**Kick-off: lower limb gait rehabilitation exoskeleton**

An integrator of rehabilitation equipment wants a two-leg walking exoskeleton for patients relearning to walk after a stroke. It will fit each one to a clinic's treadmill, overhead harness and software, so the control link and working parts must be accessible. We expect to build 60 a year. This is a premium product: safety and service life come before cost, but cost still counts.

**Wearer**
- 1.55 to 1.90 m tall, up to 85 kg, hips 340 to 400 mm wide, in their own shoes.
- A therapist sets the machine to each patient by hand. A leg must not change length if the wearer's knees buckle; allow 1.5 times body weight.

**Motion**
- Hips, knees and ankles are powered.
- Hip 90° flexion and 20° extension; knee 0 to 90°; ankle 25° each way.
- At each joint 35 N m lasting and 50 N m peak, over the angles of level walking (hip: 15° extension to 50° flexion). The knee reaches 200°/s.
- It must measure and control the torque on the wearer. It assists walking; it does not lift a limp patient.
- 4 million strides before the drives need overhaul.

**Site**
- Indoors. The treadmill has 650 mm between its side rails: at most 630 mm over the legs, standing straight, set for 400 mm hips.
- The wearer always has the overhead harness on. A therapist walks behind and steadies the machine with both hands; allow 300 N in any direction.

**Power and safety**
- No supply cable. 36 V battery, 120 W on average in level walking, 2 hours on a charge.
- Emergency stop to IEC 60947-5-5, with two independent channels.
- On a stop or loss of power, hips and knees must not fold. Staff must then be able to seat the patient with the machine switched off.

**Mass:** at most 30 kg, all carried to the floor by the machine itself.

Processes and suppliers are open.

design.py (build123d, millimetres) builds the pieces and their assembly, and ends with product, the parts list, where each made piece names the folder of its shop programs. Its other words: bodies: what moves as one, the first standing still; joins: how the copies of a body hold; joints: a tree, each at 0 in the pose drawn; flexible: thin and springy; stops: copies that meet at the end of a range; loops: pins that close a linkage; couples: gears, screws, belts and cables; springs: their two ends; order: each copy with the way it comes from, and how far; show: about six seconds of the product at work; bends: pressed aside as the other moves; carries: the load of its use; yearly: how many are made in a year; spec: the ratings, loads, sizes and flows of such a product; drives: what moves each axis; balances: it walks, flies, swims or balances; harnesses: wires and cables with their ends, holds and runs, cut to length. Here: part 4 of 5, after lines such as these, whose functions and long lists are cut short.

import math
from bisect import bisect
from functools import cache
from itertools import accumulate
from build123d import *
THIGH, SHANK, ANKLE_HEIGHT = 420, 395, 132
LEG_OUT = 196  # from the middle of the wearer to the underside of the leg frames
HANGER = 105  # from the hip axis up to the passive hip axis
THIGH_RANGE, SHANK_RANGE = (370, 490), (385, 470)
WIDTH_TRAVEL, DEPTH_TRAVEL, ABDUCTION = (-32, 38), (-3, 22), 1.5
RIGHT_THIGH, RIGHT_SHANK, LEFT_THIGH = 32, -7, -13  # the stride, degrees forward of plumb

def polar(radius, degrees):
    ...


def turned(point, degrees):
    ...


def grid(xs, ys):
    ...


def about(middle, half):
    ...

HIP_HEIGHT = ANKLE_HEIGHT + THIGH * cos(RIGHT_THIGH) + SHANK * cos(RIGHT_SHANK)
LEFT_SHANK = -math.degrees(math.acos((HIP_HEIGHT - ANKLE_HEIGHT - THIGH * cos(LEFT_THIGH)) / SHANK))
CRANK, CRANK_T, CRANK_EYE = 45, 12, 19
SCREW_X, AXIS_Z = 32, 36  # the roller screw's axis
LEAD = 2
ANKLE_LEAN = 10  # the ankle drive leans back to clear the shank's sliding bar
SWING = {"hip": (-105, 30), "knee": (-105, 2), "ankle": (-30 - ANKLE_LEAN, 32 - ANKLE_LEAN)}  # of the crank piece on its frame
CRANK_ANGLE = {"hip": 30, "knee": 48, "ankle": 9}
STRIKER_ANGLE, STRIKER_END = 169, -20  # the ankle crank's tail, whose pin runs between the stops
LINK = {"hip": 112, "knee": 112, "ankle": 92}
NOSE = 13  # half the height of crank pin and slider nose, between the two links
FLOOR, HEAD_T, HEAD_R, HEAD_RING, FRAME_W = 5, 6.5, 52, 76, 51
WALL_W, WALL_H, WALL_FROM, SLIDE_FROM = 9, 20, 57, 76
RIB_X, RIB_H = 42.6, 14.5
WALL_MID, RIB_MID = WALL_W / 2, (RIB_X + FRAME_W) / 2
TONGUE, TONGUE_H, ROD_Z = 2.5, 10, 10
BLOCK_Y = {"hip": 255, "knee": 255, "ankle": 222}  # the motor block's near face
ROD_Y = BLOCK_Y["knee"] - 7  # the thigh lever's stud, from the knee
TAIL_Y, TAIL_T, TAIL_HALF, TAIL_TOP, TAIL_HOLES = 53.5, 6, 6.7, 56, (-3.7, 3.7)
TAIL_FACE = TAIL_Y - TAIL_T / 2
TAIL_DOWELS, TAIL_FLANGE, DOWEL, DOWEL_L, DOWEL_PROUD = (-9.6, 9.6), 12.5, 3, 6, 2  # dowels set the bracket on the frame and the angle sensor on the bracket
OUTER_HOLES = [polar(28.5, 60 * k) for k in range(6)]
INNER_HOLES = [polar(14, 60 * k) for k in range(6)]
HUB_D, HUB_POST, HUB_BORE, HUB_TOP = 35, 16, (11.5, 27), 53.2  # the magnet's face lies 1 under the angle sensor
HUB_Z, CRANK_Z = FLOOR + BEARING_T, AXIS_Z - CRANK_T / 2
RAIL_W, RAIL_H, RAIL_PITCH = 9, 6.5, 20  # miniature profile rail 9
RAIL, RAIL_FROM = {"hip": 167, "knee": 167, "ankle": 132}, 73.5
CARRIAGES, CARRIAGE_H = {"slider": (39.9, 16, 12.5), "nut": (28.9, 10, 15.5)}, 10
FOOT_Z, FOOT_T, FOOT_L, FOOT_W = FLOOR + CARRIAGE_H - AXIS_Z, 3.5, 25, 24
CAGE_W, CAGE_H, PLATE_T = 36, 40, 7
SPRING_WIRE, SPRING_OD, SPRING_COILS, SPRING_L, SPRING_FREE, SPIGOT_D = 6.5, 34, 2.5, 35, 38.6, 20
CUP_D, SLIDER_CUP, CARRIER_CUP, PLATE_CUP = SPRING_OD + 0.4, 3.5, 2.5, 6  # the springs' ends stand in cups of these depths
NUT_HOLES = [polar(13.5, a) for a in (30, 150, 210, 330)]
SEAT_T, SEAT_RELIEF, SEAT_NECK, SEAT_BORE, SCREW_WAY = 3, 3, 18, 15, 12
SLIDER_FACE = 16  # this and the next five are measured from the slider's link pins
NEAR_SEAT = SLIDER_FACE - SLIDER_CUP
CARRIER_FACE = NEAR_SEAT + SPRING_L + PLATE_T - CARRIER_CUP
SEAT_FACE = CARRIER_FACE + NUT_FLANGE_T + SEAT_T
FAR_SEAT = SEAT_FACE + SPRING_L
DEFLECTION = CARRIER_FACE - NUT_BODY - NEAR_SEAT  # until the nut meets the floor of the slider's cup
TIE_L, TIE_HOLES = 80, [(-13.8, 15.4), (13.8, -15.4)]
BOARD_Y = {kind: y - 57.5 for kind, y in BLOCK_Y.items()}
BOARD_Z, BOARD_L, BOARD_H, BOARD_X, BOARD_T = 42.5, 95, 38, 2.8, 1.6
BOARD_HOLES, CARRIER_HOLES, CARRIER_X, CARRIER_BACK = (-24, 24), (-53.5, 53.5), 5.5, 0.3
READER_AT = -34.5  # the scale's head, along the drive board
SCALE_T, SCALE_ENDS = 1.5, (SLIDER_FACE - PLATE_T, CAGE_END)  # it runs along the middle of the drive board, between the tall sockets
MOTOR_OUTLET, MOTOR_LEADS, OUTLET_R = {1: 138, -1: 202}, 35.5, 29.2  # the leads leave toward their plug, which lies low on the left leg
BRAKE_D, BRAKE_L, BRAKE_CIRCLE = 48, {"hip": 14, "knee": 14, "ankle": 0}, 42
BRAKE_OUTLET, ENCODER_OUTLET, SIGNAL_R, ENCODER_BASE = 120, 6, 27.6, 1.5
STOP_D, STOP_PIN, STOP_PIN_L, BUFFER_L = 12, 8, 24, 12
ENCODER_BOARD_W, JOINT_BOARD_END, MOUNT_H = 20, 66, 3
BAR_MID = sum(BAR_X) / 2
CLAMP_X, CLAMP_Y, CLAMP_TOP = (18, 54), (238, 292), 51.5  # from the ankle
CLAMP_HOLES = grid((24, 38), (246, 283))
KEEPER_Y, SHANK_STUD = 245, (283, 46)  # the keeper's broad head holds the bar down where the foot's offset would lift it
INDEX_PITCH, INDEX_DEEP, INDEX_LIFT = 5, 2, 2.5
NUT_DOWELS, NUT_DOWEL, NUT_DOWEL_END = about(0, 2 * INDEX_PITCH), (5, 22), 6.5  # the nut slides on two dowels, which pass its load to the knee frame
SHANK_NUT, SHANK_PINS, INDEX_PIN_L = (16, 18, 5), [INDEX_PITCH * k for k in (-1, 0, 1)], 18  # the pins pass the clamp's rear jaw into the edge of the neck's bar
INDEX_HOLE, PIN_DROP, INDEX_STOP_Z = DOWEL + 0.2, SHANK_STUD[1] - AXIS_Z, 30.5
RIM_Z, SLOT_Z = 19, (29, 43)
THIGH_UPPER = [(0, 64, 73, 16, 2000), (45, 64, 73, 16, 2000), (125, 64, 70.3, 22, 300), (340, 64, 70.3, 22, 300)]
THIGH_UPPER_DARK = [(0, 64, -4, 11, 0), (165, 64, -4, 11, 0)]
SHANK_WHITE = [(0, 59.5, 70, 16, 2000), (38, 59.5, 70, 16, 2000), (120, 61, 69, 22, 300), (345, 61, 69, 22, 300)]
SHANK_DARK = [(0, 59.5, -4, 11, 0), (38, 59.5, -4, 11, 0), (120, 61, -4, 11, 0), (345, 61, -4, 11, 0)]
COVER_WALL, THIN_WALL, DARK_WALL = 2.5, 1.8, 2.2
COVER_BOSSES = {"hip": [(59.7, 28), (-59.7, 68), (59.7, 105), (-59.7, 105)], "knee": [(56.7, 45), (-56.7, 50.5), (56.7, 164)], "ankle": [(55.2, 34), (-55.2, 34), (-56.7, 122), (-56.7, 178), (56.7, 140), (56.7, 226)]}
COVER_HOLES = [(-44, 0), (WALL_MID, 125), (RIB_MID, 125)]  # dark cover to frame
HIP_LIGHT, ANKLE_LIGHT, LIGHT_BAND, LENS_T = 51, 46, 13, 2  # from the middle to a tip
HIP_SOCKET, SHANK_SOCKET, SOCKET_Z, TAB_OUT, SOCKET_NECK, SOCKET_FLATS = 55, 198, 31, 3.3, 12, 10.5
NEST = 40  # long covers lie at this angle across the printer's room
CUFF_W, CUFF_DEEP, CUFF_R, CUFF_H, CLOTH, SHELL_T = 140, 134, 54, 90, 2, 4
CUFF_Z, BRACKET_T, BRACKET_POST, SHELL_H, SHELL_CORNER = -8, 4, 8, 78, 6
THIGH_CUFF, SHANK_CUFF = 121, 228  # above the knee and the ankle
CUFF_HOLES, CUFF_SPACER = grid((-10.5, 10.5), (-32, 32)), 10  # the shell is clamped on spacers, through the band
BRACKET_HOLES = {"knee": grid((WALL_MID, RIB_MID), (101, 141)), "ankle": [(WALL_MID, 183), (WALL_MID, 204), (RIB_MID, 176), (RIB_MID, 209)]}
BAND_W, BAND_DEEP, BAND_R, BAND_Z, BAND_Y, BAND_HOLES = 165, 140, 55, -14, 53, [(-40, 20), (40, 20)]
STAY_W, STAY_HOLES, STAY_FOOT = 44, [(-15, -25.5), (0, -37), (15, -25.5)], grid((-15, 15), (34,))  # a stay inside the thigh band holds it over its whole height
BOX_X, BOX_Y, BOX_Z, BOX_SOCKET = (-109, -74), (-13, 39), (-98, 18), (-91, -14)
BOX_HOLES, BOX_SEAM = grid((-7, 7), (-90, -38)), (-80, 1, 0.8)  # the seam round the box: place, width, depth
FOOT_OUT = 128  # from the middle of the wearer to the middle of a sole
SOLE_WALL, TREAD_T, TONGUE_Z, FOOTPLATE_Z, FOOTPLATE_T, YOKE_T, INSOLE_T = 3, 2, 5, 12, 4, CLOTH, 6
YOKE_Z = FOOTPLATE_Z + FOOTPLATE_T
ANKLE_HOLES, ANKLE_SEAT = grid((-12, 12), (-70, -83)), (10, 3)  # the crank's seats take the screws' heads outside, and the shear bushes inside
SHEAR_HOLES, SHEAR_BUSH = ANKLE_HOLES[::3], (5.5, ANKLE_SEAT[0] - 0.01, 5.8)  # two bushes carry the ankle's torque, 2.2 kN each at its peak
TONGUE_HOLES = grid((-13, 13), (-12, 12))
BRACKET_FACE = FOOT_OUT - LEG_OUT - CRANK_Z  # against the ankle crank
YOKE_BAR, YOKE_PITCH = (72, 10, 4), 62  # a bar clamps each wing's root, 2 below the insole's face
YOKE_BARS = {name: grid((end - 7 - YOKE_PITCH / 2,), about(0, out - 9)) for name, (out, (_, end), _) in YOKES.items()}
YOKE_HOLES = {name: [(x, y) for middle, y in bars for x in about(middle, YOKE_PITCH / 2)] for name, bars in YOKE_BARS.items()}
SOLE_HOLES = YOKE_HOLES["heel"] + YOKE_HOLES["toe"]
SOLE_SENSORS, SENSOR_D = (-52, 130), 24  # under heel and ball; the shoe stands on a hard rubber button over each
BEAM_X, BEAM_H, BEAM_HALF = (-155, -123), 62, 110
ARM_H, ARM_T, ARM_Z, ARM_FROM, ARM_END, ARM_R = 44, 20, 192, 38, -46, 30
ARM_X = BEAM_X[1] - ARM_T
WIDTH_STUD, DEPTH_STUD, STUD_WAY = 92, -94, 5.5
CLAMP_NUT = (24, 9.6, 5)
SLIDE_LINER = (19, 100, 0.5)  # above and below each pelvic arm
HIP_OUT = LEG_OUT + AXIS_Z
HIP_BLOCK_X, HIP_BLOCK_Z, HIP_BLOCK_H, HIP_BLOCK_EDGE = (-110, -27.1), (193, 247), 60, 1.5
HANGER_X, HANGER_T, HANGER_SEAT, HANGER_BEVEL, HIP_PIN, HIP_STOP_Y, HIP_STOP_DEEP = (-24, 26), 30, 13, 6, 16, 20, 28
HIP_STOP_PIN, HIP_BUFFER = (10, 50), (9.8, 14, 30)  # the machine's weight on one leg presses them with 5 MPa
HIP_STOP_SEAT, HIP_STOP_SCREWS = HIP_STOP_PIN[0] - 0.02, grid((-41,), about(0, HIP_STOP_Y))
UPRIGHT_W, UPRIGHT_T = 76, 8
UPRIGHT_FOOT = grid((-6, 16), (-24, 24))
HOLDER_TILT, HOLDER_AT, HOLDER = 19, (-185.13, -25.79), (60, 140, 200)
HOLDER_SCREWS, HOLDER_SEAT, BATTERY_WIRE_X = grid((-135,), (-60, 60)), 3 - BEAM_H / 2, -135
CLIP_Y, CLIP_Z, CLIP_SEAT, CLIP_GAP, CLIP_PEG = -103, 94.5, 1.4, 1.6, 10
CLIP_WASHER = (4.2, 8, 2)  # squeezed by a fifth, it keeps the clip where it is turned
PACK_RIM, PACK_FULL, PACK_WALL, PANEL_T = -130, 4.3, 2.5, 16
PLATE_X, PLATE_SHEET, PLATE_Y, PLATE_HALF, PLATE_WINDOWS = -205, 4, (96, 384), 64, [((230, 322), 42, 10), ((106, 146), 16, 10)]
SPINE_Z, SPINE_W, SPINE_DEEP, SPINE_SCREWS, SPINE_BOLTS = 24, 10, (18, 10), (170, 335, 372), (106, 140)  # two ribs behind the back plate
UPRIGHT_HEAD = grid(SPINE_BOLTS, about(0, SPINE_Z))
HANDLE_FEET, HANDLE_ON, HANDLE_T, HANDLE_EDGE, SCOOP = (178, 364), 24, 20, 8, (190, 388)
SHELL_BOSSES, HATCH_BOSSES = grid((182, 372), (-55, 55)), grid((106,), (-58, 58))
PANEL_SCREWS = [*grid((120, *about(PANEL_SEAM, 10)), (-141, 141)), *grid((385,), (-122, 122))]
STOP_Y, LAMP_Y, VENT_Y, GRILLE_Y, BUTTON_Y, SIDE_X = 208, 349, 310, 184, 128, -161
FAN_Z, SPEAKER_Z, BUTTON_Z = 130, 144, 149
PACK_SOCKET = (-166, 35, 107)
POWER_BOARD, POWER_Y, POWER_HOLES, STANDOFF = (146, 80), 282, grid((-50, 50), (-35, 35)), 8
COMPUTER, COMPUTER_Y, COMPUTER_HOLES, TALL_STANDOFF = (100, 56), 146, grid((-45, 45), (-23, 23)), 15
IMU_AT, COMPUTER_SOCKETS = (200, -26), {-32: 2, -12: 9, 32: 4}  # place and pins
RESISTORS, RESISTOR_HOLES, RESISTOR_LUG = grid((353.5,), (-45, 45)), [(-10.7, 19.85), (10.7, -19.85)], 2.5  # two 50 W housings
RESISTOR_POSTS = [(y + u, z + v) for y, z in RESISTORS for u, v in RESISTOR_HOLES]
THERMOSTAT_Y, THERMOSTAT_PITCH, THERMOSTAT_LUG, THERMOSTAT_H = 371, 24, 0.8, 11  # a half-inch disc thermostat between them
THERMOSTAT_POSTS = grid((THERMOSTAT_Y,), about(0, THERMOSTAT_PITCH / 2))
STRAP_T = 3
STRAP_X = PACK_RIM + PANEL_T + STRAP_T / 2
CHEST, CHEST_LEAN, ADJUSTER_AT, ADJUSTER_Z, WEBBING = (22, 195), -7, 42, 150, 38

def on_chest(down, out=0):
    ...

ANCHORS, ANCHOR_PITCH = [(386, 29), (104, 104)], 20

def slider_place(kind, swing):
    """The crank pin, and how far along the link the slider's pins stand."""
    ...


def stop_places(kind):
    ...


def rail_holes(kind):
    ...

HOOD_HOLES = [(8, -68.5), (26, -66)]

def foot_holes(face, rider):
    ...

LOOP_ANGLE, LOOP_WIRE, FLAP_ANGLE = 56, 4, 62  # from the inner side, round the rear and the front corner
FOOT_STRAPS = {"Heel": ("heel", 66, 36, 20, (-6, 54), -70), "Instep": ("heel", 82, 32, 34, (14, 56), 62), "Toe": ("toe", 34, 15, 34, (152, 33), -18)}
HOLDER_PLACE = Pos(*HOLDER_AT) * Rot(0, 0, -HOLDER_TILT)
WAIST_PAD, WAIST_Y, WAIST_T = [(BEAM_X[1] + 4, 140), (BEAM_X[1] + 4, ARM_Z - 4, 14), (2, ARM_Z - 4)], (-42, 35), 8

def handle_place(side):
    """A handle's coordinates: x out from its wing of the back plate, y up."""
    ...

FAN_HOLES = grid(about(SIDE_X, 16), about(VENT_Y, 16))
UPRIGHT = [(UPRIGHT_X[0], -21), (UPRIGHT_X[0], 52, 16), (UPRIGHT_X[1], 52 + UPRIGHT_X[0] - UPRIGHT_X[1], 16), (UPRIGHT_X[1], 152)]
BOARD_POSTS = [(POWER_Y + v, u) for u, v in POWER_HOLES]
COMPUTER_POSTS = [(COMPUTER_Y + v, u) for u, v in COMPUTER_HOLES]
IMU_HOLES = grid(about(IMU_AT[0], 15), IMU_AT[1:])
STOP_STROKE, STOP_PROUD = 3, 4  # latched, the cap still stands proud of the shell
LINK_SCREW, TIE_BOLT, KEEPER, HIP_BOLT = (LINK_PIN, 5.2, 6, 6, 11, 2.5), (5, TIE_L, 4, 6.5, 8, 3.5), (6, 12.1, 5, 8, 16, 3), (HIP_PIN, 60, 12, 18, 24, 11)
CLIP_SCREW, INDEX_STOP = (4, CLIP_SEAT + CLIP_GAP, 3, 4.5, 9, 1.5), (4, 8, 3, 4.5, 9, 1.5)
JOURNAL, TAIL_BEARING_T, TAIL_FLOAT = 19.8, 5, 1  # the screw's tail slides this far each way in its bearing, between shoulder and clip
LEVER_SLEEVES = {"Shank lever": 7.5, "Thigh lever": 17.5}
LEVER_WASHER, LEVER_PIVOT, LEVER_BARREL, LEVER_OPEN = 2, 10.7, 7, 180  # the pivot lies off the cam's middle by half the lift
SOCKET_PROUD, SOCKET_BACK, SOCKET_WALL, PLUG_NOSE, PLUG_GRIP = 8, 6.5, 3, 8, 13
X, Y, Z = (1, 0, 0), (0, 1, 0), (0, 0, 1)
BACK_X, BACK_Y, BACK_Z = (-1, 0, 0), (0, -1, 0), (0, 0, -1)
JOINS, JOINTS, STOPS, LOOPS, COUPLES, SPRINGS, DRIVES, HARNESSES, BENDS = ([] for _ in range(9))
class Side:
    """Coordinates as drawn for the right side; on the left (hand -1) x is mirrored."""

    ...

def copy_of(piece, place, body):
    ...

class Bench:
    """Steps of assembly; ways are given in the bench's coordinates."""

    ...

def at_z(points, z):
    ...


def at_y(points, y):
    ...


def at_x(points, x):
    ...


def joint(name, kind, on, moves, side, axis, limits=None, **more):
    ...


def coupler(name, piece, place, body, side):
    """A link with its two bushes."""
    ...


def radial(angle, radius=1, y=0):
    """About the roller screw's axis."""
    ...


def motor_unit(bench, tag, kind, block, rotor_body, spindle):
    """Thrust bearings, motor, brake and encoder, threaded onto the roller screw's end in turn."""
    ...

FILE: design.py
def drive(word, kind, side, swing, body, output):
    """One series elastic drive on its frame: motor, roller screw, sprung nut, slider, links and crank."""
    tag, short = f"{word.lower()} {kind}", "Short" if kind == "ankle" else "Long"
    slider_body, nut_body, link_body, rotor_body = (f"{tag} {n}" for n in ("slider", "nut", "links", "rotor"))
    (pin_x, pin_y), reach = slider_place(kind, swing)
    crank_side, cage, block = side.at(turn=swing), side.at(SCREW_X, reach, AXIS_Z).unmirrored(), side.at(SCREW_X, BLOCK_Y[kind], AXIS_Z)
    links = side.at(pin_x, pin_y, AXIS_Z, math.degrees(math.asin((pin_x - SCREW_X) / LINK[kind])))
    link_z, head_z = NOSE + LINK_SCREW[1] / 2, NOSE + LINK_SCREW[1]

    bench = Bench(side, body, tag + " drive")
    frame = bench.put(f"{word} {kind} frame", side)
    lock = []
    if kind == "hip":
        lock = [bench.put("Thigh index nut", side.facing((WALL_W, THIGH - ROD_Y, ROD_Z), BACK_X, (0, -side.hand, 0)), [(INDEX_LIFT, 0, 0), (0, 0, 60)], body=f"{word.lower()} thigh index")]
    if kind == "knee":
        lock = [bench.put("Thigh index dowel", side.facing((NUT_DOWEL_END, ROD_Y + y, ROD_Z), BACK_X), BACK_X, 20, join=(frame, "press")) for y in NUT_DOWELS]
    riders = (("slider", SLIDER_FACE, slider_body, f"{short} rail slider carriage"), ("nut", CARRIER_FACE, nut_body, f"{short} rail carriage"))
    middles = [reach + face + CARRIAGES[rider][2] - RAIL_FROM for rider, face, _, _ in riders]
    track = side.at(SCREW_X, RAIL_FROM, FLOOR)
    _, *blocks = bench.step([copy_of(f"{short} rail", track, body), *(copy_of(piece, track.at(y=y), own) for (_, _, own, piece), y in zip(riders, middles))], Z)
    (long, standard), far_end, empty = (sizes[0] + 0.2 for sizes in CARRIAGES.values()), RAIL[kind] - 3, rail_holes(kind)
    for first, second in ((far_end - standard - long / 2, far_end - standard / 2), (long / 2, long + standard / 2), (long / 2, far_end - standard / 2)):  # the carriages are pushed off the screws' holes
        free = [y for y in empty if abs(y - first) > long / 2 + 4 and abs(y - second) > standard / 2 + 4]
        empty = [y for y in empty if y not in free]
        if free:
            bench.screws("Rail screw", [(0, y, RAIL_H - 3.5) for y in free], Z, side=track)
            bench.steps[-1]["aside"] = {name: [round(w * (to - y), 3) for w in side.way(Y)] for name, to, y in zip(blocks, (first, second), middles)}
    holds = {} if kind == "ankle" else {"wall": tie(bench, (WALL_MID, 104, WALL_H), Z, Y if kind == "hip" else BACK_Y, frame)}
    if kind == "hip":
        holds["floor"] = tie(bench, (41, 65, FLOOR), Z, BACK_X, frame)
    for x in TAIL_DOWELS:
        bench.put("Dowel", side.at(x, TAIL_Y, RIB_H + DOWEL_PROUD - DOWEL_L), Z, join=(frame, "press"))
    buffers = []
    for x, y in stop_places(kind):
        post = bench.put("Stop pin", side.at(x, y, RIB_H + BUFFER_L - STOP_PIN_L), Z, join=(frame, "press"))
        buffers.append(bench.put("Stop buffer", side.at(x, y, RIB_H), Z, join=(post, "press")))
    bench.step([copy_of("Joint bearing outer ring", side.at(z=FLOOR), body), copy_of("Joint bearing inner ring", crank_side.at(z=FLOOR), output)], Z)
    bench.screws("Bearing screw", at_z(OUTER_HOLES, HUB_Z - 3.3), Z)
    hub = bench.put("Joint hub", crank_side.at(z=HUB_Z), Z, body=output)
    bench.put("Encoder magnet", crank_side.at(z=HUB_TOP - 3), Z, body=output, join=(hub, "glue"))  # magnetised across its diameter

    train = Bench(side, output, tag + " crank")
    crank = train.put({"hip": "Hip hanger", "knee": "Knee neck", "ankle": "Ankle crank"}[kind], crank_side.at(z=AXIS_Z).over("y"))
    pins = {"Crank pin": CRANK_ANGLE[kind], **({"Striker pin": STRIKER_ANGLE} if kind == "ankle" else {})}
    striker = [train.put(piece, crank_side.facing((*polar(CRANK, a), AXIS_Z), BACK_Z), Z, 40, join=(crank, "press")) for piece, a in pins.items()][-1]
    if kind == "hip":
        for x, way in ((-HANGER_X[0], X), (-HANGER_SEAT, BACK_X)):
            train.on(crank_side, output).put("Hip bush", crank_side.facing((x, -HANGER, AXIS_Z), way), way, 40, join=(crank, "press"))
    crank_tie = tie(train.on(crank_side, output), (0, -38, CRANK_Z), BACK_Z, BACK_Y, crank, 1.7) if kind == "ankle" else None
    lower = coupler(tag + " lower link", f"{short} link", links.at(z=-link_z), link_body, side)
    train.bring(lower, BACK_Z, 30)
    train.screws("Link screw", [(pin_x, pin_y, AXIS_Z - head_z)], BACK_Z)
    slider = train.put("Output slider", cage, [(0, 20, 0), (0, 0, 60)], body=slider_body)
    train.screws("Link screw", [(0, 0, -head_z)], BACK_Z, body=slider_body, side=cage)
    bench.bring(train, Z, 70)
    bench.screws("Hub screw", at_z(INNER_HOLES, CRANK_Z + CRANK_T), Z, 60, output, crank_side)
    bench.screws("Carriage screw", at_z(foot_holes(SLIDER_FACE, "slider"), FOOT_Z + FOOT_T), Z, 50, slider_body, cage)

    near = bench.put("Series spring", cage.facing((0, NEAR_SEAT, 0), Y), Y, 240, slider_body)
    bench.put("Nut carrier", cage.at(y=CARRIER_FACE), [(0, CARRIER_CUP + 1, 0), (0, 0, 80)], body=nut_body)
    bench.screws("Carriage screw", at_z(foot_holes(CARRIER_FACE, "nut"), FOOT_Z + FOOT_T), Z, 50, nut_body, cage)
    spindle, nut = bench.step([copy_of(f"{short} roller screw", block.unmirrored().facing((0, 0, 0), BACK_Y, radial(MOTOR_OUTLET[1])), rotor_body), copy_of(f"{short} roller screw nut", cage.facing((0, CARRIER_FACE, 0), BACK_Y), nut_body)], Y, 280)
    seat = bench.put("Spring seat", cage.facing((0, SEAT_FACE - SEAT_T, 0), Y), Y, 200, nut_body)
    bench.screws("Seat screw", at_y(NUT_HOLES, SEAT_FACE), Y, 200, nut_body, cage)
    far = bench.put("Series spring", cage.facing((0, SEAT_FACE, 0), Y), Y, 200, slider_body)
    plate = bench.put("Spring plate", cage.at(y=FAR_SEAT), Y, 200, slider_body)
    bench.screws("Tie bolt", at_y(TIE_HOLES, SLIDER_FACE + TIE_L), Y, 240, slider_body, cage)
    scale = bench.put("Magnetic scale", side.facing((SCREW_X - CAGE_W / 2, reach + sum(SCALE_ENDS) / 2, BOARD_Z), BACK_X), BACK_X, body=slider_body, join=(slider, "glue"))  # self-adhesive
    JOINS.append([scale, plate, "glue"])

    motor = motor_unit(bench, tag, kind, block, rotor_body, spindle)

    tail = Bench(side, body, tag + " tail")
    bracket = tail.put("Tail bracket", side.at(y=TAIL_Y).over("z"))
    seat_place = side.facing((SCREW_X, TAIL_FACE, AXIS_Z), Y)
    JOINS.append([tail.step([copy_of(f"Tail bearing {ring} ring", seat_place, b) for ring, b in (("outer", body), ("inner", rotor_body))], BACK_Y, 20)[0], bracket, "press"])
    for x in TAIL_DOWELS:
        tail.put("Dowel", side.at(x, TAIL_Y, TAIL_TOP + DOWEL_PROUD - DOWEL_L), Z, 20, join=(bracket, "press"))
    tail_tie = tie(tail, (-TAIL_HALF, TAIL_Y, 30), BACK_X, BACK_Y, bracket, 1.7) if kind == "ankle" else None
    fitted = next(k for k, s in enumerate(bench.steps) if spindle in s.get("put", ()))
    early = Bench(side, body)
    early.bring(tail, Z, 70)
    early.screws("Tail screw", [(x, TAIL_Y, 0) for x in TAIL_HOLES], BACK_Z)
    bench.steps[fitted:fitted] = early.steps  # the tail bearing stands before the roller screw slides in
    bench.put("Screw clip", side.facing((SCREW_X, TAIL_FACE - TAIL_FLOAT, AXIS_Z), BACK_Y, BACK_Z), Z, 40, rotor_body, (spindle, "snap"))

    board_side = Side(side.at(BOARD_X, BOARD_Y[kind], BOARD_Z).over("y").facing((0, 0, 0), X), 1)
    card = Bench(side, body, tag + " board")
    holder = card.put("Board carrier", side.at(y=BOARD_Y[kind]).over("z"))
    card.put("Thermal pad", board_side.at(z=-0.5), X, 20, join=(holder, "glue"))  # self-adhesive
    soldered = Bench(side, body, tag + " board with sensor head")
    board = soldered.put("Drive board", board_side)
    soldered.put("Deflection sensor head", board_side.at(READER_AT, 0, BOARD_T), X, 20, join=(board, "solder"))
    card.bring(soldered, X, 20)
    card.screws("Drive board screw", [(x, 0, CARRIER_BACK - BOARD_X) for x in BOARD_HOLES], BACK_Z, side=board_side)
    card.screws("Drive board nut", [(x, 0, BOARD_T) for x in BOARD_HOLES], Z, side=board_side)
    if kind == "ankle":
        holds["carrier"] = tie(card, (CARRIER_BACK, BOARD_Y[kind], 31), BACK_X, BACK_Y, holder)
    bench.bring(card, Z, 60)
    bench.screws("Small sunk screw", [(CARRIER_X, BOARD_Y[kind] + y, WALL_H + 3) for y in CARRIER_HOLES], Z, 60)
    encoder = bench.put("Encoder board" if kind == "knee" else "Encoder light board", side.at(z=TAIL_TOP), Z, 20)
    last = bench.screws("Board screw", [(x, TAIL_Y, TAIL_TOP + BOARD_T) for x in TAIL_HOLES], Z)[-1]
    motor_wiring(f"{word} {kind}", block, motor, board, last)
    upper = Bench(side, body)
    upper.bring(coupler(tag + " upper link", f"{short} link", links.at(z=link_z), link_body, side), Z, 30)
    upper.screws("Link screw", [(pin_x, pin_y, AXIS_Z + head_z)], Z, body=output)
    upper.screws("Link screw", [(0, 0, head_z)], Z, body=slider_body, side=cage)
    bench.steps[-2:-2] = upper.steps

    strokes = [slider_place(kind, s)[1] - reach for s in SWING[kind]]
    joint(f"{tag} slider", "slide", body, slider_body, side.at(SCREW_X, RAIL_FROM + middles[0], FLOOR + CARRIAGE_H), Y, strokes)
    joint(f"{tag} crank pin", "hinge", output, link_body, links, Z)
    joint(f"{tag} spring", "slide", slider_body, nut_body, cage.at(y=CARRIER_FACE), Y, (-DEFLECTION, DEFLECTION))
    joint(f"{tag} rotor", "hinge", body, rotor_body, block, Y)
    LOOPS.append({"between": [link_body, slider_body], "at": cage.point(), "axis": side.way(Z)})
    COUPLES.append({"follows": f"{tag} rotor", "drive": f"{tag} slider", "ratio": -360 / LEAD, "between": [spindle, nut], "unit": True})  # the rotor follows the nut, which leads the slider by the springs' deflection
    STOPS.extend([{"joint": f"{tag} spring", "at": -DEFLECTION, "between": [nut, slider]}, {"joint": f"{tag} spring", "at": DEFLECTION, "between": [seat, plate]}])
    SPRINGS.extend([{"copy": near, "from": [slider_body, cage.point(y=NEAR_SEAT)], "to": [nut_body, cage.point(y=NEAR_SEAT + SPRING_L)]},
                    {"copy": far, "from": [slider_body, cage.point(y=FAR_SEAT)], "to": [nut_body, cage.point(y=SEAT_FACE)]}])
    # At 88 % the motor pushes 1.49 kN without end, and the controller allows 2.35 kN: 40 and 60 N m on any lever from 27 to 45.
    # Knee and ankle have that throughout, the hip from 21 degrees of extension to 87 of flexion; at its stops it gives 29 and 45 N m.
    # A brake holds 88 N m at mid-stroke and 57 with the knee straight, before the screw's friction helps.
    # At 52 turns a stride the screw lasts (L10) 4.7 million strides under the lasting force, and 18 million under 40 N m.
    DRIVES.append({"joint": tag, "by": [motor["stator"], motor["rotor"]], "rated": 40, "peak": 60, "speed": {"hip": 180, "knee": 240, "ankle": 200}[kind], "brake": "brake" in motor})
    for end, buffer in zip(SWING[kind], buffers):
        STOPS.append({"joint": tag, "at": round((end - swing) * (1 if kind == "ankle" else -1), 3), "between": [striker if kind == "ankle" else lower.steps[0]["put"][0], buffer]})
    bench.parts = {"frame": frame, "crank": crank, "board": board, "encoder": encoder, "holds": holds, "crank tie": crank_tie, "tail tie": tail_tie, "lock": lock}
    return bench


def socket(bench, point, out, way=None, angled=None):
    """A socket goes in from inside, with its leads on, and is nutted outside the wall at the point."""
    name = bench.put("Cable socket", bench.side.facing(point, out, angled), way or tuple(-o for o in out), 20)
    bench.put("Socket nut", bench.side.facing(point, out), out, 20)
    return {"socket": name, "side": bench.side, "body": bench.body, "point": point, "out": out, "angled": angled}


def liner(bench, piece, kind, lying, port=None, crank=None):
    """A dark inner cover on its frame, with its cable socket, or its tie mount and brush."""
    side = bench.side
    own = Bench(side, bench.body, piece.lower() + ", fitted out")
    name = own.put(piece, side.at(turn=-NEST * lying))
    fitting = socket(own, *port) if port else tie(own, (-34, 66, SHANK_DARK[0][2] + DARK_WALL), Z, BACK_X, name)
    if crank:
        BENDS.append([own.put(f"{piece.split()[0]} knee brush", side, Z, 30, join=(name, "glue")), crank])
    bench.bring(own, BACK_Z, 80)
    bench.screws("Small sunk screw", at_z([turned(p, ANKLE_LEAN * (kind == "ankle")) for p in COVER_HOLES], SHANK_DARK[0][2]), BACK_Z)
    return fitting


def cover(bench, piece, kind, lying, light=None, crank=None):
    own = Bench(bench.side, bench.body, piece.lower() + " with brush") if crank else bench
    name = own.put(piece, bench.side.at(turn=-NEST * lying), Z)
    if crank:
        BENDS.append([own.put(f"{piece.split()[0]} {kind} brush", bench.side, BACK_Z, 40, join=(name, "glue")), crank])
        bench.bring(own, Z, 80)
    bench.screws("Cover screw", at_z(COVER_BOSSES[kind], RIM_Z - 3), BACK_Z, 50)
    if light:
        bench.put(light[0], bench.side.at(z=light[1] + 0.2 - LENS_T), Z, 20, join=(name, "glue"))


def cuff(bench, side, name):
    """Band and shell are screwed to the bracket through the band's opening, and the pad is glued into the shell; the strap then closes the band."""
    place = side.over("z")
    wrap = bench.put(f"{name} band", place, BACK_Z, 150)
    bench.screws("Cuff spacer", at_z(CUFF_HOLES, 0), BACK_Z, 20, side=side)
    shell_name = bench.put("Cuff shell", place, BACK_Y, 100)
    bench.screws("Cuff screw", at_z(CUFF_HOLES, -CLOTH - SHELL_T), BACK_Z, 150, side=side)
    bench.put("Cuff pad", place, BACK_Y, 100, join=(shell_name, "glue"))
    return bench.put(f"{name} strap", place, BACK_Z, 100, join=(wrap, "sew"))  # sewn beforehand to one end of the band, hook and loop on the other


def yoke_pair(bench, side, name):
    wings = [bench.put(f"{word} {name} yoke", side, Z) for word in ("Right", "Left")]
    for point in YOKE_BARS[name]:
        bench.put("Yoke bar", side.at(*point, YOKE_Z + YOKE_T), Z)
    bench.screws("Yoke screw", at_z(YOKE_HOLES[name], YOKE_Z + YOKE_T + YOKE_BAR[2]), Z, 80)
    return wings


def foot(word, ankle, body):
    hand = ankle.hand
    x = ankle.place.position.X
    side = Side(Pos(x, -hand * FOOT_OUT, 0), 1)
    bench = Bench(side, body, body)
    tray = bench.put(f"{word} sole tray", side)
    bench.put("Tread", side, BACK_Z, 20, join=(tray, "glue"))
    for brass in bench.screws("Sole insert", at_z(SOLE_HOLES, FOOTPLATE_Z), Z, 50):
        JOINS.append([brass, tray, "press"])
    outward = bench.on(side.at(turn=90 - 90 * hand), body)
    bracket = outward.put("Foot bracket", outward.side, BACK_Y, 100)
    for bush in outward.screws("Shear bush", [(x, BRACKET_FACE + ANKLE_SEAT[1], y + ANKLE_HEIGHT) for x, y in SHEAR_HOLES], BACK_Y, 20):
        JOINS.append([bush, bracket, "press"])
    plate = bench.put("Footplate", side.at(z=FOOTPLATE_Z), Z)
    bench.screws("Footplate screw with thread lock", at_z(TONGUE_HOLES, YOKE_Z), Z, 50)
    heel = yoke_pair(bench, side, "heel")
    sensors = [bench.put("Sole force sensor", side.at(x, 0, YOKE_Z), Z, join=(plate, "glue")) for x in SOLE_SENSORS]
    bench.parts = {"side": side, "plate": plate, "sensors": sensors, "heel": heel}
    return bench


def bindings(bench, parts, hand):
    side = parts["side"]
    wings = {"heel": parts["heel"], "toe": yoke_pair(bench, side, "toe")}
    insole = bench.put("Insole", side.at(z=YOKE_Z + YOKE_T), Z, 90)
    JOINS.extend([insole, wing, "glue"] for pair in wings.values() for wing in pair)
    for x, sensor in zip(SOLE_SENSORS, parts["sensors"]):
        bench.put("Sensor button", side.at(x, 0, YOKE_Z + YOKE_T), Z, 90, join=(sensor, "glue"))
    for name, (wing, height, _, _, (x, z), lean) in FOOT_STRAPS.items():  # stitched to the wings before these are fitted
        place = Side(side.place * Pos(x, 0, z) * Rot(0, lean, 0) * Rot(0, 0, -90 * hand), 1)
        own, (outer, inner) = bench.on(place, bench.body), wings[wing][::hand]
        if name == "Heel":
            JOINS.append([own.put("Heel strap", place, Z, 70, join=(outer, "sew")), inner, "sew"])
            continue
        short = own.put(f"{name} buckle strap", place, Z, 70, join=(outer, "sew"))
        own.put("Binding buckle", place.at(z=height + CLOTH / 2), Z, 20, join=(short, "sew"))
        strap = own.step([copy_of(f"{name} strap", place, bench.body)], in_place="threaded")[0]
        JOINS.append([strap, inner, "sew"])  # its free end is drawn through the buckle, whose cam holds it


def shank_clamp(word, ankle, body):
    """The clamp with its index nut, which the stop screw keeps in place until the lever's stud goes in."""
    tag = word.lower()
    place = Side(ankle.facing((CLAMP_X[0], *SHANK_STUD), X, (0, ankle.hand, 0)), 1)
    pinned = Bench(place, f"{tag} shank index", f"{tag} shank index nut with pins")
    nut = pinned.put("Shank index nut", place)
    pins = [pinned.put("Shank index pin", place.at(x, -PIN_DROP, -SHANK_NUT[2]), Z, 20, join=(nut, "press")) for x in SHANK_PINS]
    bench = Bench(ankle, body, f"{tag} shank clamp with index nut")
    clamp = bench.put(f"{word} shank clamp", ankle)
    bench.bring(pinned, BACK_X, 30)
    bench.screws("Index stop screw", [(CLAMP_X[0] - INDEX_STOP[1], SHANK_STUD[0], INDEX_STOP_Z)], BACK_X)
    bench.parts = {"seat": [nut, clamp], "pins": pins}
    return bench


def length_lock(bench, link, piece, point, seat, travel):
    """A cam lever on the front of a link; seat: its index nut, and what that bears on. Gives the moves that free the link's length."""
    index, lever = f"{link} index", f"{link} lever"
    place = Side(bench.side.facing((point[0] + LEVER_SLEEVES[piece], *point[1:]), X, BACK_Y), 1)
    handle, stud, sleeve = bench.step([copy_of(piece, place, lever), copy_of(f"{piece} stud", place, index), copy_of(f"{piece} sleeve", place, bench.body)], X, travel)
    joint(index, "slide", bench.body, index, place, BACK_Z, (0, INDEX_LIFT), after={lever: LEVER_OPEN}, holds_by=[handle, sleeve])
    joint(lever, "hinge", index, lever, place.at(z=LEVER_PIVOT), BACK_Y, (0, LEVER_OPEN), holds_by=[handle, sleeve])
    STOPS.extend([{"joint": index, "at": 0, "between": seat}, {"joint": index, "at": INDEX_LIFT, "between": [handle, sleeve]}])
    STOPS.extend({"joint": lever, "at": angle, "between": [handle, stud]} for angle in (0, LEVER_OPEN))
    return {lever: LEVER_OPEN, index: INDEX_LIFT}


def leg(word, pelvis, thigh_angle, shank_angle):
    tag = word.lower()
    hanger, upper, lower, neck, shank, sole = (f"{tag} {n}" for n in ("hanger", "upper thigh", "lower thigh", "knee neck", "shank", "foot"))
    thigh = pelvis.at(0, -HANGER, LEG_OUT, thigh_angle)
    hip, knee = thigh.at(turn=180), thigh.at(y=-THIGH)
    neck_side = knee.at(turn=shank_angle - thigh_angle)
    ankle = neck_side.at(y=-SHANK)
    swings = {"hip": -thigh_angle, "knee": shank_angle - thigh_angle, "ankle": -shank_angle - ANKLE_LEAN}
    # Flexion is positive at hip and knee, toes up at the ankle.
    joint(f"{tag} hip", "hinge", hanger, upper, hip.at(z=AXIS_Z), (0, 0, hip.hand), [swings["hip"] - s for s in SWING["hip"][::-1]])
    thigh_slide = len(JOINTS)
    joint(f"{tag} thigh length", "slide", upper, lower, knee.at(0, ROD_Y, ROD_Z), BACK_Y, [t - THIGH for t in THIGH_RANGE])
    joint(f"{tag} knee", "hinge", lower, neck, knee.at(z=AXIS_Z), (0, 0, -hip.hand), [swings["knee"] - s for s in SWING["knee"][::-1]])
    joint(f"{tag} shank length", "slide", neck, shank, ankle.at(BAR_MID, KEEPER_Y, AXIS_Z), BACK_Y, [t - SHANK for t in SHANK_RANGE])
    joint(f"{tag} ankle", "hinge", shank, sole, ankle.at(z=AXIS_Z), (0, 0, hip.hand), [s - swings["ankle"] for s in SWING["ankle"]])
    drives = {"hip": drive(word, "hip", hip, swings["hip"], upper, hanger), "knee": drive(word, "knee", knee, swings["knee"], lower, neck), "ankle": drive(word, "ankle", ankle.at(turn=ANKLE_LEAN), swings["ankle"], shank, sole)}

    top = Bench(hip, upper, tag + " leg")
    middle, bottom = top.on(knee, lower), top.on(ankle, shank)
    halves = Bench(hip, upper, tag + " thigh")
    halves.bring(drives["hip"])
    halves.on(knee, lower).bring(drives["knee"], X, 140)
    hood = halves.on(neck_side, neck)
    hood.put(f"{word} neck hood", neck_side, BACK_Y, 220)
    hood.screws("Hood screw", at_z(HOOD_HOLES, CRANK_Z - 4), BACK_Z, 50)
    own = drives["ankle"].on(ankle, shank)
    clamp = shank_clamp(word, ankle, shank)
    own.bring(clamp, Z, 80)
    own.screws("Block screw", at_z(CLAMP_HOLES, 0), BACK_Z)
    bottom.bring(drives["ankle"])
    drawn_back = [INDEX_LIFT * k for k in ankle.way(BACK_X)]  # the index pins let the neck's bar in
    bottom.bring(halves, Y, 160, aside=dict.fromkeys([clamp.parts["seat"][0], *clamp.parts["pins"]], drawn_back))
    keeper = bottom.screws("Keeper screw", [(BAR_MID, KEEPER_Y, CRANK_Z + KEEPER[1])], Z)[0]
    shoe, level = foot(word, ankle, sole), top.on(ankle.at(turn=-shank_angle), sole)
    level.bring(shoe, [(0, 0, -4), (0, -120, 0)])
    shoe.parts["fitted"] = level.screws("Ankle screw", at_z(ANKLE_HOLES, CRANK_Z + CRANK_T - ANKLE_SEAT[1]), Z)[-1]

    hip_port = liner(top, f"{word} upper thigh liner", "hip", False, ((THIGH_UPPER_DARK[0][1] + TAB_OUT, HIP_SOCKET, SOCKET_Z), X))
    floor_tie = liner(middle, f"{word} lower thigh liner", "knee", True, crank=drives["knee"].parts["crank"])
    thigh_catch = [*drives["hip"].parts["lock"], drives["hip"].parts["frame"]]
    thigh_free = length_lock(middle, f"{tag} thigh", "Thigh lever", (FRAME_W, ROD_Y, ROD_Z), thigh_catch, 100)
    shank_port = liner(bottom, f"{word} shank liner", "ankle", True, ((-SHANK_DARK[-1][1] - TAB_OUT, SHANK_SOCKET, SOCKET_Z), BACK_X))
    cuff_side = knee.at(y=THIGH_CUFF)
    box = Bench(cuff_side, lower, tag + " junction box with bracket")
    box.put(f"{word} junction box", cuff_side)
    box_port = socket(box, (BOX_SOCKET[0], BOX_Y[0], BOX_SOCKET[1]), BACK_Y, [(0, 14, 0), (60, 0, 0)], BACK_X)
    box.put("Thigh cuff bracket", cuff_side.over("z"), [(0, 0, -6), (60, 0, 0)])
    box.screws("Cover screw", at_x(BOX_HOLES, BOX_X[1] + BRACKET_T), X)
    middle.bring(box, [(-8, 0, 0), (0, 0, -60)])
    last = middle.screws("Bracket screw", at_z(BRACKET_HOLES["knee"], CUFF_Z), BACK_Z)[-1]
    leg_wiring(word, drives, shoe.parts, level.side, (hip_port, box_port, shank_port), {"floor": floor_tie}, last)

    cover(middle, f"{word} lower thigh cover", "knee", False)
    cover(top, f"{word} upper thigh cover", "hip", True, ("Hip light ring", THIGH_UPPER[0][2]), drives["hip"].parts["crank"])
    cover(bottom, f"{word} shank cover", "ankle", True, ("Ankle light ring", SHANK_WHITE[0][2]), drives["ankle"].parts["crank"])
    shank_free = length_lock(bottom, f"{tag} shank", "Shank lever", (CLAMP_X[1], *SHANK_STUD), clamp.parts["seat"], 60)
    JOINTS[thigh_slide].update(holds_by=thigh_catch, after=thigh_free)
    JOINTS[thigh_slide + 2].update(holds_by=[clamp.parts["pins"][1], drives["knee"].parts["crank"]], after=shank_free)
    STOPS.extend({"joint": f"{tag} thigh length", "at": t - THIGH, "between": [dowel, drives["hip"].parts["frame"]]} for t, dowel in zip(THIGH_RANGE, drives["knee"].parts["lock"][::-1]))
    STOPS.extend({"joint": f"{tag} shank length", "at": t - SHANK, "between": [keeper, drives["knee"].parts["crank"]]} for t in SHANK_RANGE)

    bindings(top.on(shoe.parts["side"], sole), shoe.parts, hip.hand)
    strap = cuff(middle, cuff_side.at(z=CUFF_Z), "Cuff")
    corner, outward = cuff_side.at(CUFF_R - CUFF_W / 2, 0, CUFF_Z + CUFF_R - CUFF_DEEP), 270 - LOOP_ANGLE
    middle.put("Strap loop", corner.facing(radial(outward, CUFF_R + CLOTH + LOOP_WIRE), radial(outward, -1), radial(outward + 90)), radial(outward), 30, join=(strap, "sew"))
    bottom.put(f"{word} shank cuff bracket", ankle, BACK_Z, 30)
    bottom.screws("Bracket screw", at_z([turned(p, ANKLE_LEAN) for p in BRACKET_HOLES["ankle"]], CUFF_Z), BACK_Z)
    cuff(bottom, ankle.at(0, SHANK_CUFF, CUFF_Z), "Shank")
    top.put("Band plate", hip, BACK_Z, 30)
    top.screws("Band screw", at_z(BAND_HOLES, BAND_Z), BACK_Z)
    girth = Bench(hip.at(0, BAND_Y, BAND_Z), upper, tag + " thigh band on its stay")
    wrap = girth.put("Thigh band", girth.side)
    girth.put("Band stay", girth.side.facing((0, 0, -CLOTH), BACK_Z, (-hip.hand, 0, 0)), Y, 100)
    girth.screws("Stay screw", at_z(STAY_FOOT, 0), Z)
    girth.screws("Cuff spacer", at_z(STAY_HOLES, -CLOTH), Z, 20)
    top.bring(girth, BACK_Z, 40)
    top.screws("Bracket screw", at_z(STAY_HOLES, -CLOTH - SHELL_T), BACK_Z, 100, side=girth.side)
    top.put("Band strap", girth.side, Y, 100, join=(wrap, "sew"))  # sewn to one end of the band, hook and loop on the other
    return top, drives["hip"].parts["crank"], hip_port, box_port, shank_port

def pelvis_side(bench, beam, word, side, thigh_angle, shank_angle):
    tag = word.lower()
    arm_body, block_body = f"{tag} pelvic arm", f"{tag} hip block"
    main, arm_z = bench.on(side, "pelvis"), ARM_Z + ARM_T / 2
    for up in (1, -1):
        seat = (ARM_X + ARM_T / 2, -up * (ARM_H / 2 + SLIDE_LINER[2] + 0.05), BEAM_HALF - SLIDE_LINER[1] / 2)
        main.put("Slide liner", side.facing(seat, (0, up, 0)), X, 30, join=(beam, "glue"))
    arm = main.put("Pelvic arm", side.over("z"), X, 60, arm_body)
    nut = main.put("Clamp nut", side.facing((BEAM_X[1] - CLAMP_NUT[2] - 0.5, 0, WIDTH_STUD), X, Z), X, 30)
    lever = main.put("Width lever", side.facing((BEAM_X[0], 0, WIDTH_STUD), BACK_X, BACK_Z), BACK_X, 50)
    own = bench.on(side, block_body)
    depth_nut = own.put("Clamp nut", side.facing((DEPTH_STUD, CLAMP_NUT[2] + 0.5 - ARM_H / 2, arm_z), BACK_Y), BACK_Y, 30)
    block = own.put("Hip block", side.over("z"), Z, 40)
    depth_lever = own.put("Depth lever", side.facing((DEPTH_STUD, HIP_BLOCK_H / 2, arm_z), Y), Y, 70)
    for y in (-HIP_STOP_Y, HIP_STOP_Y):
        pin = own.put("Hip stop pin", side.facing((HIP_BLOCK_X[1] + HIP_BUFFER[2] - HIP_STOP_PIN[1], y, HIP_OUT), X), X, 30, join=(block, "press"))
        buffer = own.put("Hip stop buffer", side.facing((HIP_BLOCK_X[1], y, HIP_OUT), X), X, 40, join=(pin, "press"))
    own.screws("Hip stop set screw", at_z(HIP_STOP_SCREWS, HIP_BLOCK_Z[1]), Z)
    own.put("Hip thrust washer", side.facing((HIP_BLOCK_X[1], 0, HIP_OUT), X), X, 30)
    joint(f"{tag} pelvis width", "slide", "pelvis", arm_body, side.at(ARM_X, 0, WIDTH_STUD), Z, WIDTH_TRAVEL, holds_by=[nut, arm])
    joint(f"{tag} pelvis depth", "slide", arm_body, block_body, side.at(DEPTH_STUD, 0, arm_z), X, DEPTH_TRAVEL, holds_by=[depth_nut, arm])
    joint(f"{tag} hip abduction", "hinge", block_body, f"{tag} hanger", side.at(z=HIP_OUT), (-side.hand, 0, 0), (-ABDUCTION, ABDUCTION), holds_by="load")
    limb, hanger, *ports = leg(word, side, thigh_angle, shank_angle)
    STOPS.extend({"joint": f"{tag} pelvis width", "at": t, "between": [lever, arm]} for t in WIDTH_TRAVEL)
    STOPS.extend({"joint": f"{tag} pelvis depth", "at": t, "between": [depth_lever, arm]} for t in DEPTH_TRAVEL)
    STOPS.extend({"joint": f"{tag} hip abduction", "at": a, "between": [hanger, buffer]} for a in (-ABDUCTION, ABDUCTION))
    own.bring(limb, X, 200)
    own.screws("Hip bolt", [(HANGER_SEAT + 1.1, 0, HIP_OUT)], X, 100)
    main.put("Hip pad", side.at(y=sum(WAIST_Y) / 2).over("z"), Y, 90, arm_body, (arm, "glue"))
    return ports


def backpack(bench, sides):
    side = bench.side
    pack = Bench(side, "pelvis", "backpack")
    case = pack.put("Backpack shell", side)
    parts = {"shell": case, "fan": pack.put("Fan", side.at(SIDE_X, VENT_Y, FAN_Z - 10), [(0, 0, -30), (80, 0, 0)])}
    pack.screws("Long tapping screw", at_z(FAN_HOLES, FAN_Z - 10), BACK_Z)
    parts["speaker"] = pack.put("Loudspeaker", side.at(SIDE_X, GRILLE_Y, SPEAKER_Z - 6), [(0, 0, -30), (80, 0, 0)], join=(case, "glue"))
    pack.put("Speaker grille", side.at(SIDE_X, GRILLE_Y, SPEAKER_Z + 4.5), Z, 20, join=(case, "glue"))
    for key, piece, way in (("button", "Power button", 1), ("release", "Brake release button", -1)):  # the release lies flush in the left flank
        parts[key] = pack.put(piece, side.facing((SIDE_X, BUTTON_Y, way * BUTTON_Z), (0, 0, way)), (0, 0, way), 40)
        pack.put("Button nut", side.facing((SIDE_X, BUTTON_Y, way * (BUTTON_Z - 4)), (0, 0, -way)), (0, 0, -way), 40)
    pack.put("Indicator lens", side, BACK_X, 50, join=(case, "glue"))

    front = PLATE_X + PLATE_SHEET
    chassis = Bench(side, "pelvis", "back plate with stop switch")
    parts["plate"] = plate = chassis.put("Back plate", side)
    for z in about(0, SPINE_Z):
        chassis.put("Spine rib", side.at(PLATE_X, 0, z), BACK_X, 30)
        chassis.screws("Rib screw", [(front, y, z) for y in SPINE_SCREWS], X)
    place = side.facing((front, STOP_Y, 0), BACK_X)
    parts["stop"], plunger = chassis.step([copy_of("Emergency stop switch", place, "pelvis"), copy_of("Emergency stop plunger", place, "stop button")], X, 60)
    chassis.put("Button nut", side.facing((PLATE_X, STOP_Y, 0), BACK_X), BACK_X, 50)
    parts["lamp"] = chassis.put("Indicator lamp", side.facing((PLATE_X, LAMP_Y, 0), BACK_X), BACK_X, 30)
    chassis.put("Lamp nut", side.facing((front, LAMP_Y, 0), X), X, 30)
    chassis.screws("Board standoff", at_x(BOARD_POSTS, front), X)
    chassis.screws("Computer standoff", at_x(COMPUTER_POSTS, front), X)
    parts["imu"] = chassis.put("Inertial sensor", side.facing((front, *IMU_AT), X), X)
    chassis.screws("Board screw", at_x(IMU_HOLES, front + 3), X)
    parts["resistors"] = [chassis.put("Brake resistor", side.facing((front, *at), X), X) for at in RESISTORS]
    chassis.screws("Board screw", at_x(RESISTOR_POSTS, front + RESISTOR_LUG), X)
    parts["thermostat"] = chassis.put("Thermostat", side.facing((front, THERMOSTAT_Y, 0), X, Z), X)
    chassis.screws("Board screw", at_x(THERMOSTAT_POSTS, front + THERMOSTAT_LUG), X)
    parts["holds"] = [tie(chassis.on(own, "pelvis"), (front, 160, 64), X, BACK_Y, plate) for own in sides]
    parts["button ties"] = {name: tie(chassis, (front, *at), X, BACK_Y, plate, 2.7) for name, at in (("Power button lead", (222, 58)), ("Release button lead", (200, -72)))}
    pack.bring(chassis, X, 130)
    pack.screws("Long tapping screw", at_x(SHELL_BOSSES, front), X, 90)
    for hand in (1, -1):
        grip = pack.on(Side(side.place * handle_place(hand), 1), "pelvis")
        grip.put("Handle", grip.side, X, 80)
        grip.screws("Handle screw with thread lock", [(-PLATE_SHEET, y, 0) for y in HANDLE_FEET], BACK_X, 30)
    pack.put("Stop button cap", side, BACK_X, 60, "stop button", (plunger, "glue"))
    joint("stop button", "slide", "pelvis", "stop button", side.at(PLATE_X, STOP_Y), X, (0, STOP_STROKE), holds_by=[parts["stop"], plunger])
    STOPS.extend({"joint": "stop button", "at": t, "between": [plunger, parts["stop"]]} for t in (0, STOP_STROKE))

    bench.bring(pack, BACK_X, 120)
    bench.screws("Back plate screw with thread lock", at_x(UPRIGHT_HEAD, PLATE_X - SPINE_DEEP[0]), BACK_X, 90)
    hatch = Bench(side, "pelvis", "hatch with sockets")
    hatch.put("Backpack hatch", side)
    parts["ports"] = [socket(hatch.on(s, "pelvis"), PACK_SOCKET, BACK_Y) for s in sides]
    bench.bring(hatch, BACK_X, 150)
    bench.screws("Long tapping screw", at_x(HATCH_BOSSES, front), X, 90)
    parts["computer"] = bench.put("Computer", side.facing((front + TALL_STANDOFF, COMPUTER_Y, 0), X, BACK_Z), X)
    bench.screws("Board screw", at_x(COMPUTER_POSTS, front + TALL_STANDOFF + BOARD_T), X, 70)
    parts["board"] = bench.put("Power board", side.facing((front + STANDOFF, POWER_Y, 0), X, BACK_Z), X)
    parts["last"] = bench.screws("Board screw", at_x(BOARD_POSTS, front + STANDOFF + BOARD_T), X, 80)[-1]
    bench.put("Lower back panel", side, X, 40)
    panel = bench.put("Upper back panel", side, X, 40)
    bench.screws("Cover screw", at_x(PANEL_SCREWS, PACK_RIM + 3), X)
    bench.put("Back pad", side.facing((PACK_RIM + PANEL_T, 245, 0), X, Z), X, 20, join=(panel, "glue"))
    for word, own in zip(("Right", "Left"), sides):
        harness = bench.on(own, "pelvis")
        strap = harness.put(f"{word} shoulder strap", own, X, 40)
        out, up = (turned(way, CHEST_LEAN) for way in (X, Y))
        harness.put("Strap adjuster", own.facing((*on_chest(ADJUSTER_AT, STRAP_T / 2), ADJUSTER_Z), out, up), out, 20, join=(strap, "sew"))
        harness.step([copy_of(f"{word} underarm strap", own, "pelvis")], in_place="threaded")  # through the adjuster, whose cam holds it
        for y, z in ANCHORS:
            harness.put("Strap anchor", own.facing((STRAP_X + STRAP_T / 2, y, z), X, Z), X, 20)
            harness.screws("Long tapping screw", [(STRAP_X + STRAP_T / 2 + 3, y, k) for k in about(z, ANCHOR_PITCH / 2)], X, 25)
    return parts


def lay_out():
    origin = (0, 0, HIP_HEIGHT + HANGER)
    sides = [Side(Plane(origin, x_dir=(hand, 0, 0), z_dir=(0, -hand, 0)).location, hand) for hand in (1, -1)]
    bench = Bench(sides[0], "pelvis")
    beam = bench.put("Pelvic beam", bench.side)
    upright = bench.put("Upright", bench.side, BACK_X, 40)
    bench.screws("Upright screw", at_x(UPRIGHT_FOOT, BEAM_X[0] - UPRIGHT_T), BACK_X)
    slope = Vector(*polar(1, 45))
    battery_tie = tie(bench, tuple(Vector(*UPRIGHT[1][:2]) + Vector(*polar(13, 135)) + slope * (UPRIGHT_T / 2)), tuple(slope), (*polar(1, -45), 0), upright, 7.6)
    tilted = Side(bench.side.place * HOLDER_PLACE, 1)
    cradle = Bench(bench.side, "pelvis", "battery holder with inserts")
    holder = cradle.put("Battery holder", tilted)
    for brass in cradle.screws("Holder insert", at_y(HOLDER_SCREWS, -BEAM_H / 2), Y) + cradle.screws("Clip insert", at_x(grid((CLIP_Y,), about(0, CLIP_Z)), 0), BACK_X, side=tilted):
        JOINS.append([brass, holder, "press"])
    dock = cradle.on(tilted, "pelvis").put("Battery dock", tilted, X, 30, join=(holder, "glue"))
    bench.bring(cradle, BACK_Y, 40)
    bench.screws("Holder screw", at_y(HOLDER_SCREWS, HOLDER_SEAT), Y)
    bay = bench.on(tilted, "pelvis")
    bay.put("Battery", tilted, BACK_X)
    for tag, hand in (("right", 1), ("left", -1)):  # half a turn of each clip frees the battery
        pivot = bench.on(Side(tilted.facing((0, CLIP_Y, CLIP_Z * hand), BACK_X, (0, 0, hand)), 1), "pelvis")
        clip = pivot.put("Battery clip", pivot.side, Z, 20, f"{tag} battery clip")
        washer = pivot.put("Clip friction washer", pivot.side.at(z=CLIP_SEAT + (CLIP_GAP - CLIP_WASHER[2]) / 2), Z, 20)
        pivot.screws("Clip screw", [(0, 0, CLIP_SEAT + CLIP_GAP)], Z)
        joint(f"{tag} battery clip", "hinge", "pelvis", f"{tag} battery clip", pivot.side, Z, (-180, 0), holds_by=[washer, clip])
        STOPS.extend({"joint": f"{tag} battery clip", "at": a, "between": [clip, holder]} for a in (-180, 0))
    bay.put("Sacral pad", tilted.facing((HOLDER[0], -62, 0), X, Z), X, 30, join=(holder, "glue"))
    ports = [pelvis_side(bench, beam, "Right", sides[0], RIGHT_THIGH, RIGHT_SHANK), pelvis_side(bench, beam, "Left", sides[1], LEFT_THIGH, LEFT_SHANK)]
    bench.put("Waist pad", bench.side.facing((BEAM_X[1], -6, 0), X, Z), X, 30, join=(beam, "glue"))
    parts = backpack(bench, sides)
    pack_wiring(sides, {**parts, "dock": dock, "battery tie": battery_tie}, tilted)
    for word, pack_port, (hip_port, box_port, shank_port) in zip(("Right", "Left"), parts["ports"], ports):
        outer_cable(bench, f"{word} hip cable", pack_port, hip_port)
        outer_cable(bench, f"{word} knee cable", box_port, shank_port)
    return bench.steps


# ---------------------------------------------------------------- wiring
# Each pole of the bus and each phase takes two contacts and two wires; the CAN wires are a twisted pair. The stop line and the brakes' release line run with them.
POLES = [("+36V", "AWG20 red silicone", 5), ("GND", "AWG20 black silicone", 5)]
BUS = [*POLES, ("CANH", "AWG26 white PTFE", 0.05), ("PERMIT", "AWG26 yellow PTFE", 0.01), *POLES, ("CANL", "AWG26 blue PTFE", 0.05), ("RELEASE", "AWG26 orange PTFE", 0.5)]
CORES = ("red 0.5 mm2", "black 0.5 mm2", "white", "yellow", "red 0.5 mm2", "black 0.5 mm2", "blue", "orange")
PHASES = 2 * [(f"PHASE_{p}", f"AWG20 {colour} PTFE", 4.8) for p, colour in zip("CBA", ("blue", "red", "yellow"))]
MOTOR_SIGNALS = [(net, f"AWG28 {colour} PTFE", 0.05) for net, colour in (("+5V", "red"), ("GND", "black"), ("ENC_CLOCK", "white"), ("ENC_DATA", "grey"))]
JOINT_SIGNALS = [(net, f"AWG28 {colour} PTFE", 0.1) for net, colour in (("+5V", "red"), ("GND", "black"), ("SDA", "blue"), ("SCL", "yellow"))]
CABLE_D, CHANNEL_X, BUS_D = 7.5, 7, 5.2
# The outer cables' lengths and loops, in the product's coordinates; they hang free, with slack for the whole range of hip and knee
OUTER = {"Right hip cable": (470, [(-188, -138, 896), (-186, -172, 798), (-128, -200, 754)]),
         "Left hip cable": (470, [(-200, 135, 915), (-240, 180, 850), (-185, 215, 812)]),
         "Right knee cable": (344, [(50, -200, 482), (6, -210, 405), (40, -220, 352)]),
         "Left knee cable": (344, [(-245, 195, 508), (-322, 208, 455), (-328, 218, 395)])}
CUT_LENGTHS = {"motor leads": [40, 50, 45, 24], "motor and brake leads": [40, 50, 45, 38, 31],
               "hip joint lead": [85], "knee joint lead": [85], "ankle joint and sole lead": [55, 70, 125, 139, 27, 130, 61], "hip feed": [39, 76, 41], "thigh loop": [145], "knee outlet": [41, 82, 145], "ankle feed": [51, 120],
               "leg feed": [90, 140], "Battery lead": [210, 140], "Stop lead": [95], "Power button lead": [110, 125], "Fan lead": [125], "Lamp lead": [65], "Computer lead": [140],
               "Loudspeaker lead": [125], "Inertial sensor lead": [75], "Brake resistor lead": [32, 40, 120], "Thermostat lead": [135], "Release button lead": [75, 120]}


def tie(bench, point, up, along, base, bundle=BUS_D):
    """An adhesive mount, and the tie that holds a bundle on it."""
    mount = bench.put("Tie mount", bench.side.facing(point, up, along), up, 12, join=(base, "glue"))
    return {"tie": mount, "at": bench.side.point(*(p + (MOUNT_H + bundle / 2 + 0.1) * u for p, u in zip(point, up))), "along": bench.side.way(along)}


def taped(side, on, point, along):
    return {"by": "tape", "on": on, "at": side.point(*point), "along": side.way(along)}


def end_on(side, on, by, point, out, **more):
    return {"on": on, "by": by, "at": side.point(*point), "out": side.way(out), **more}


def socket_leads(port):
    return end_on(port["side"], port["socket"], "lead", [p - SOCKET_BACK * o for p, o in zip(port["point"], port["out"])], [-o for o in port["out"]])


def plug(board, ref, threaded=False):
    return {"board": board, "ref": ref, **({"fitted_in_place": True} if threaded else {})}


def pin_to_pin(nets, a="a", b="b"):
    return [[net, f"{a}.{k + 1}", f"{b}.{k + 1}", size, amps] for k, (net, size, amps) in enumerate(nets)]


def harness(name, after, side, ends, wires, *routes, holds=None, sleeved=None, cut=None):
    """A route names ends and holds in turn, with the points between them; one route may run in a sleeve."""
    runs, lengths = [], iter(CUT_LENGTHS[cut or name.removeprefix("Right ").removeprefix("Left ")])
    for route in routes:
        runs.append([])
        for k, stop in enumerate(route):
            runs[-1] += [stop, *[next(lengths) for _ in route[k + 1:k + 2]]] if isinstance(stop, str) else [stop if isinstance(stop, list) else side.point(*stop)]
    if sleeved is not None:
        runs[sleeved] = {"via": runs[sleeved], "cover": "sleeve"}
    HARNESSES.append({"name": name, "after": after, "ends": ends, "holds": holds or {}, "runs": runs, "wires": wires})


def motor_wiring(name, block, motor, board, after):
    """The phases have a 6-way plug to themselves; encoder, brake and the winding's thermistor share a 9-way one."""
    ends = {"a": plug(board, "J4"), "b": end_on(block, motor["stator"], "lead", radial(MOTOR_OUTLET[block.hand], OUTLET_R, MOTOR_LEADS), BACK_Y),
            "signals": plug(board, "J5"), "encoder": end_on(motor["rear"], motor["encoder"], "lead", (*polar(SIGNAL_R, ENCODER_OUTLET), 0), BACK_Z)}
    wires, what = pin_to_pin(PHASES) + pin_to_pin(MOTOR_SIGNALS, "signals", "encoder"), "motor leads"
    wires += [[net, f"signals.{8 + k}", f"b.{7 + k}", "AWG28 green PTFE", 0.01] for k, net in enumerate(("GND", "MOTOR_NTC"))]
    routes = [["a", "b"], ["signals", "b"], ["signals", "can", "encoder"]]
    if "brake" in motor:
        ends["brake"], what = end_on(motor["rear"], motor["brake"], "lead", (SIGNAL_R, 0, -BRAKE_L["knee"] / 2), BACK_Z), "motor and brake leads"
        wires += [[net, f"signals.{5 + k}", f"brake.{1 + k}", "AWG28 orange PTFE", 0.2] for k, net in enumerate(("VBRAKE", "BRAKE"))]
        routes.append(["can", "brake"])
    harness(f"{name} {what}", after, block, ends, wires, *routes, holds={"can": taped(block, motor["block"], radial(BRAKE_OUTLET, SIGNAL_R, 22), Y)}, cut=what)
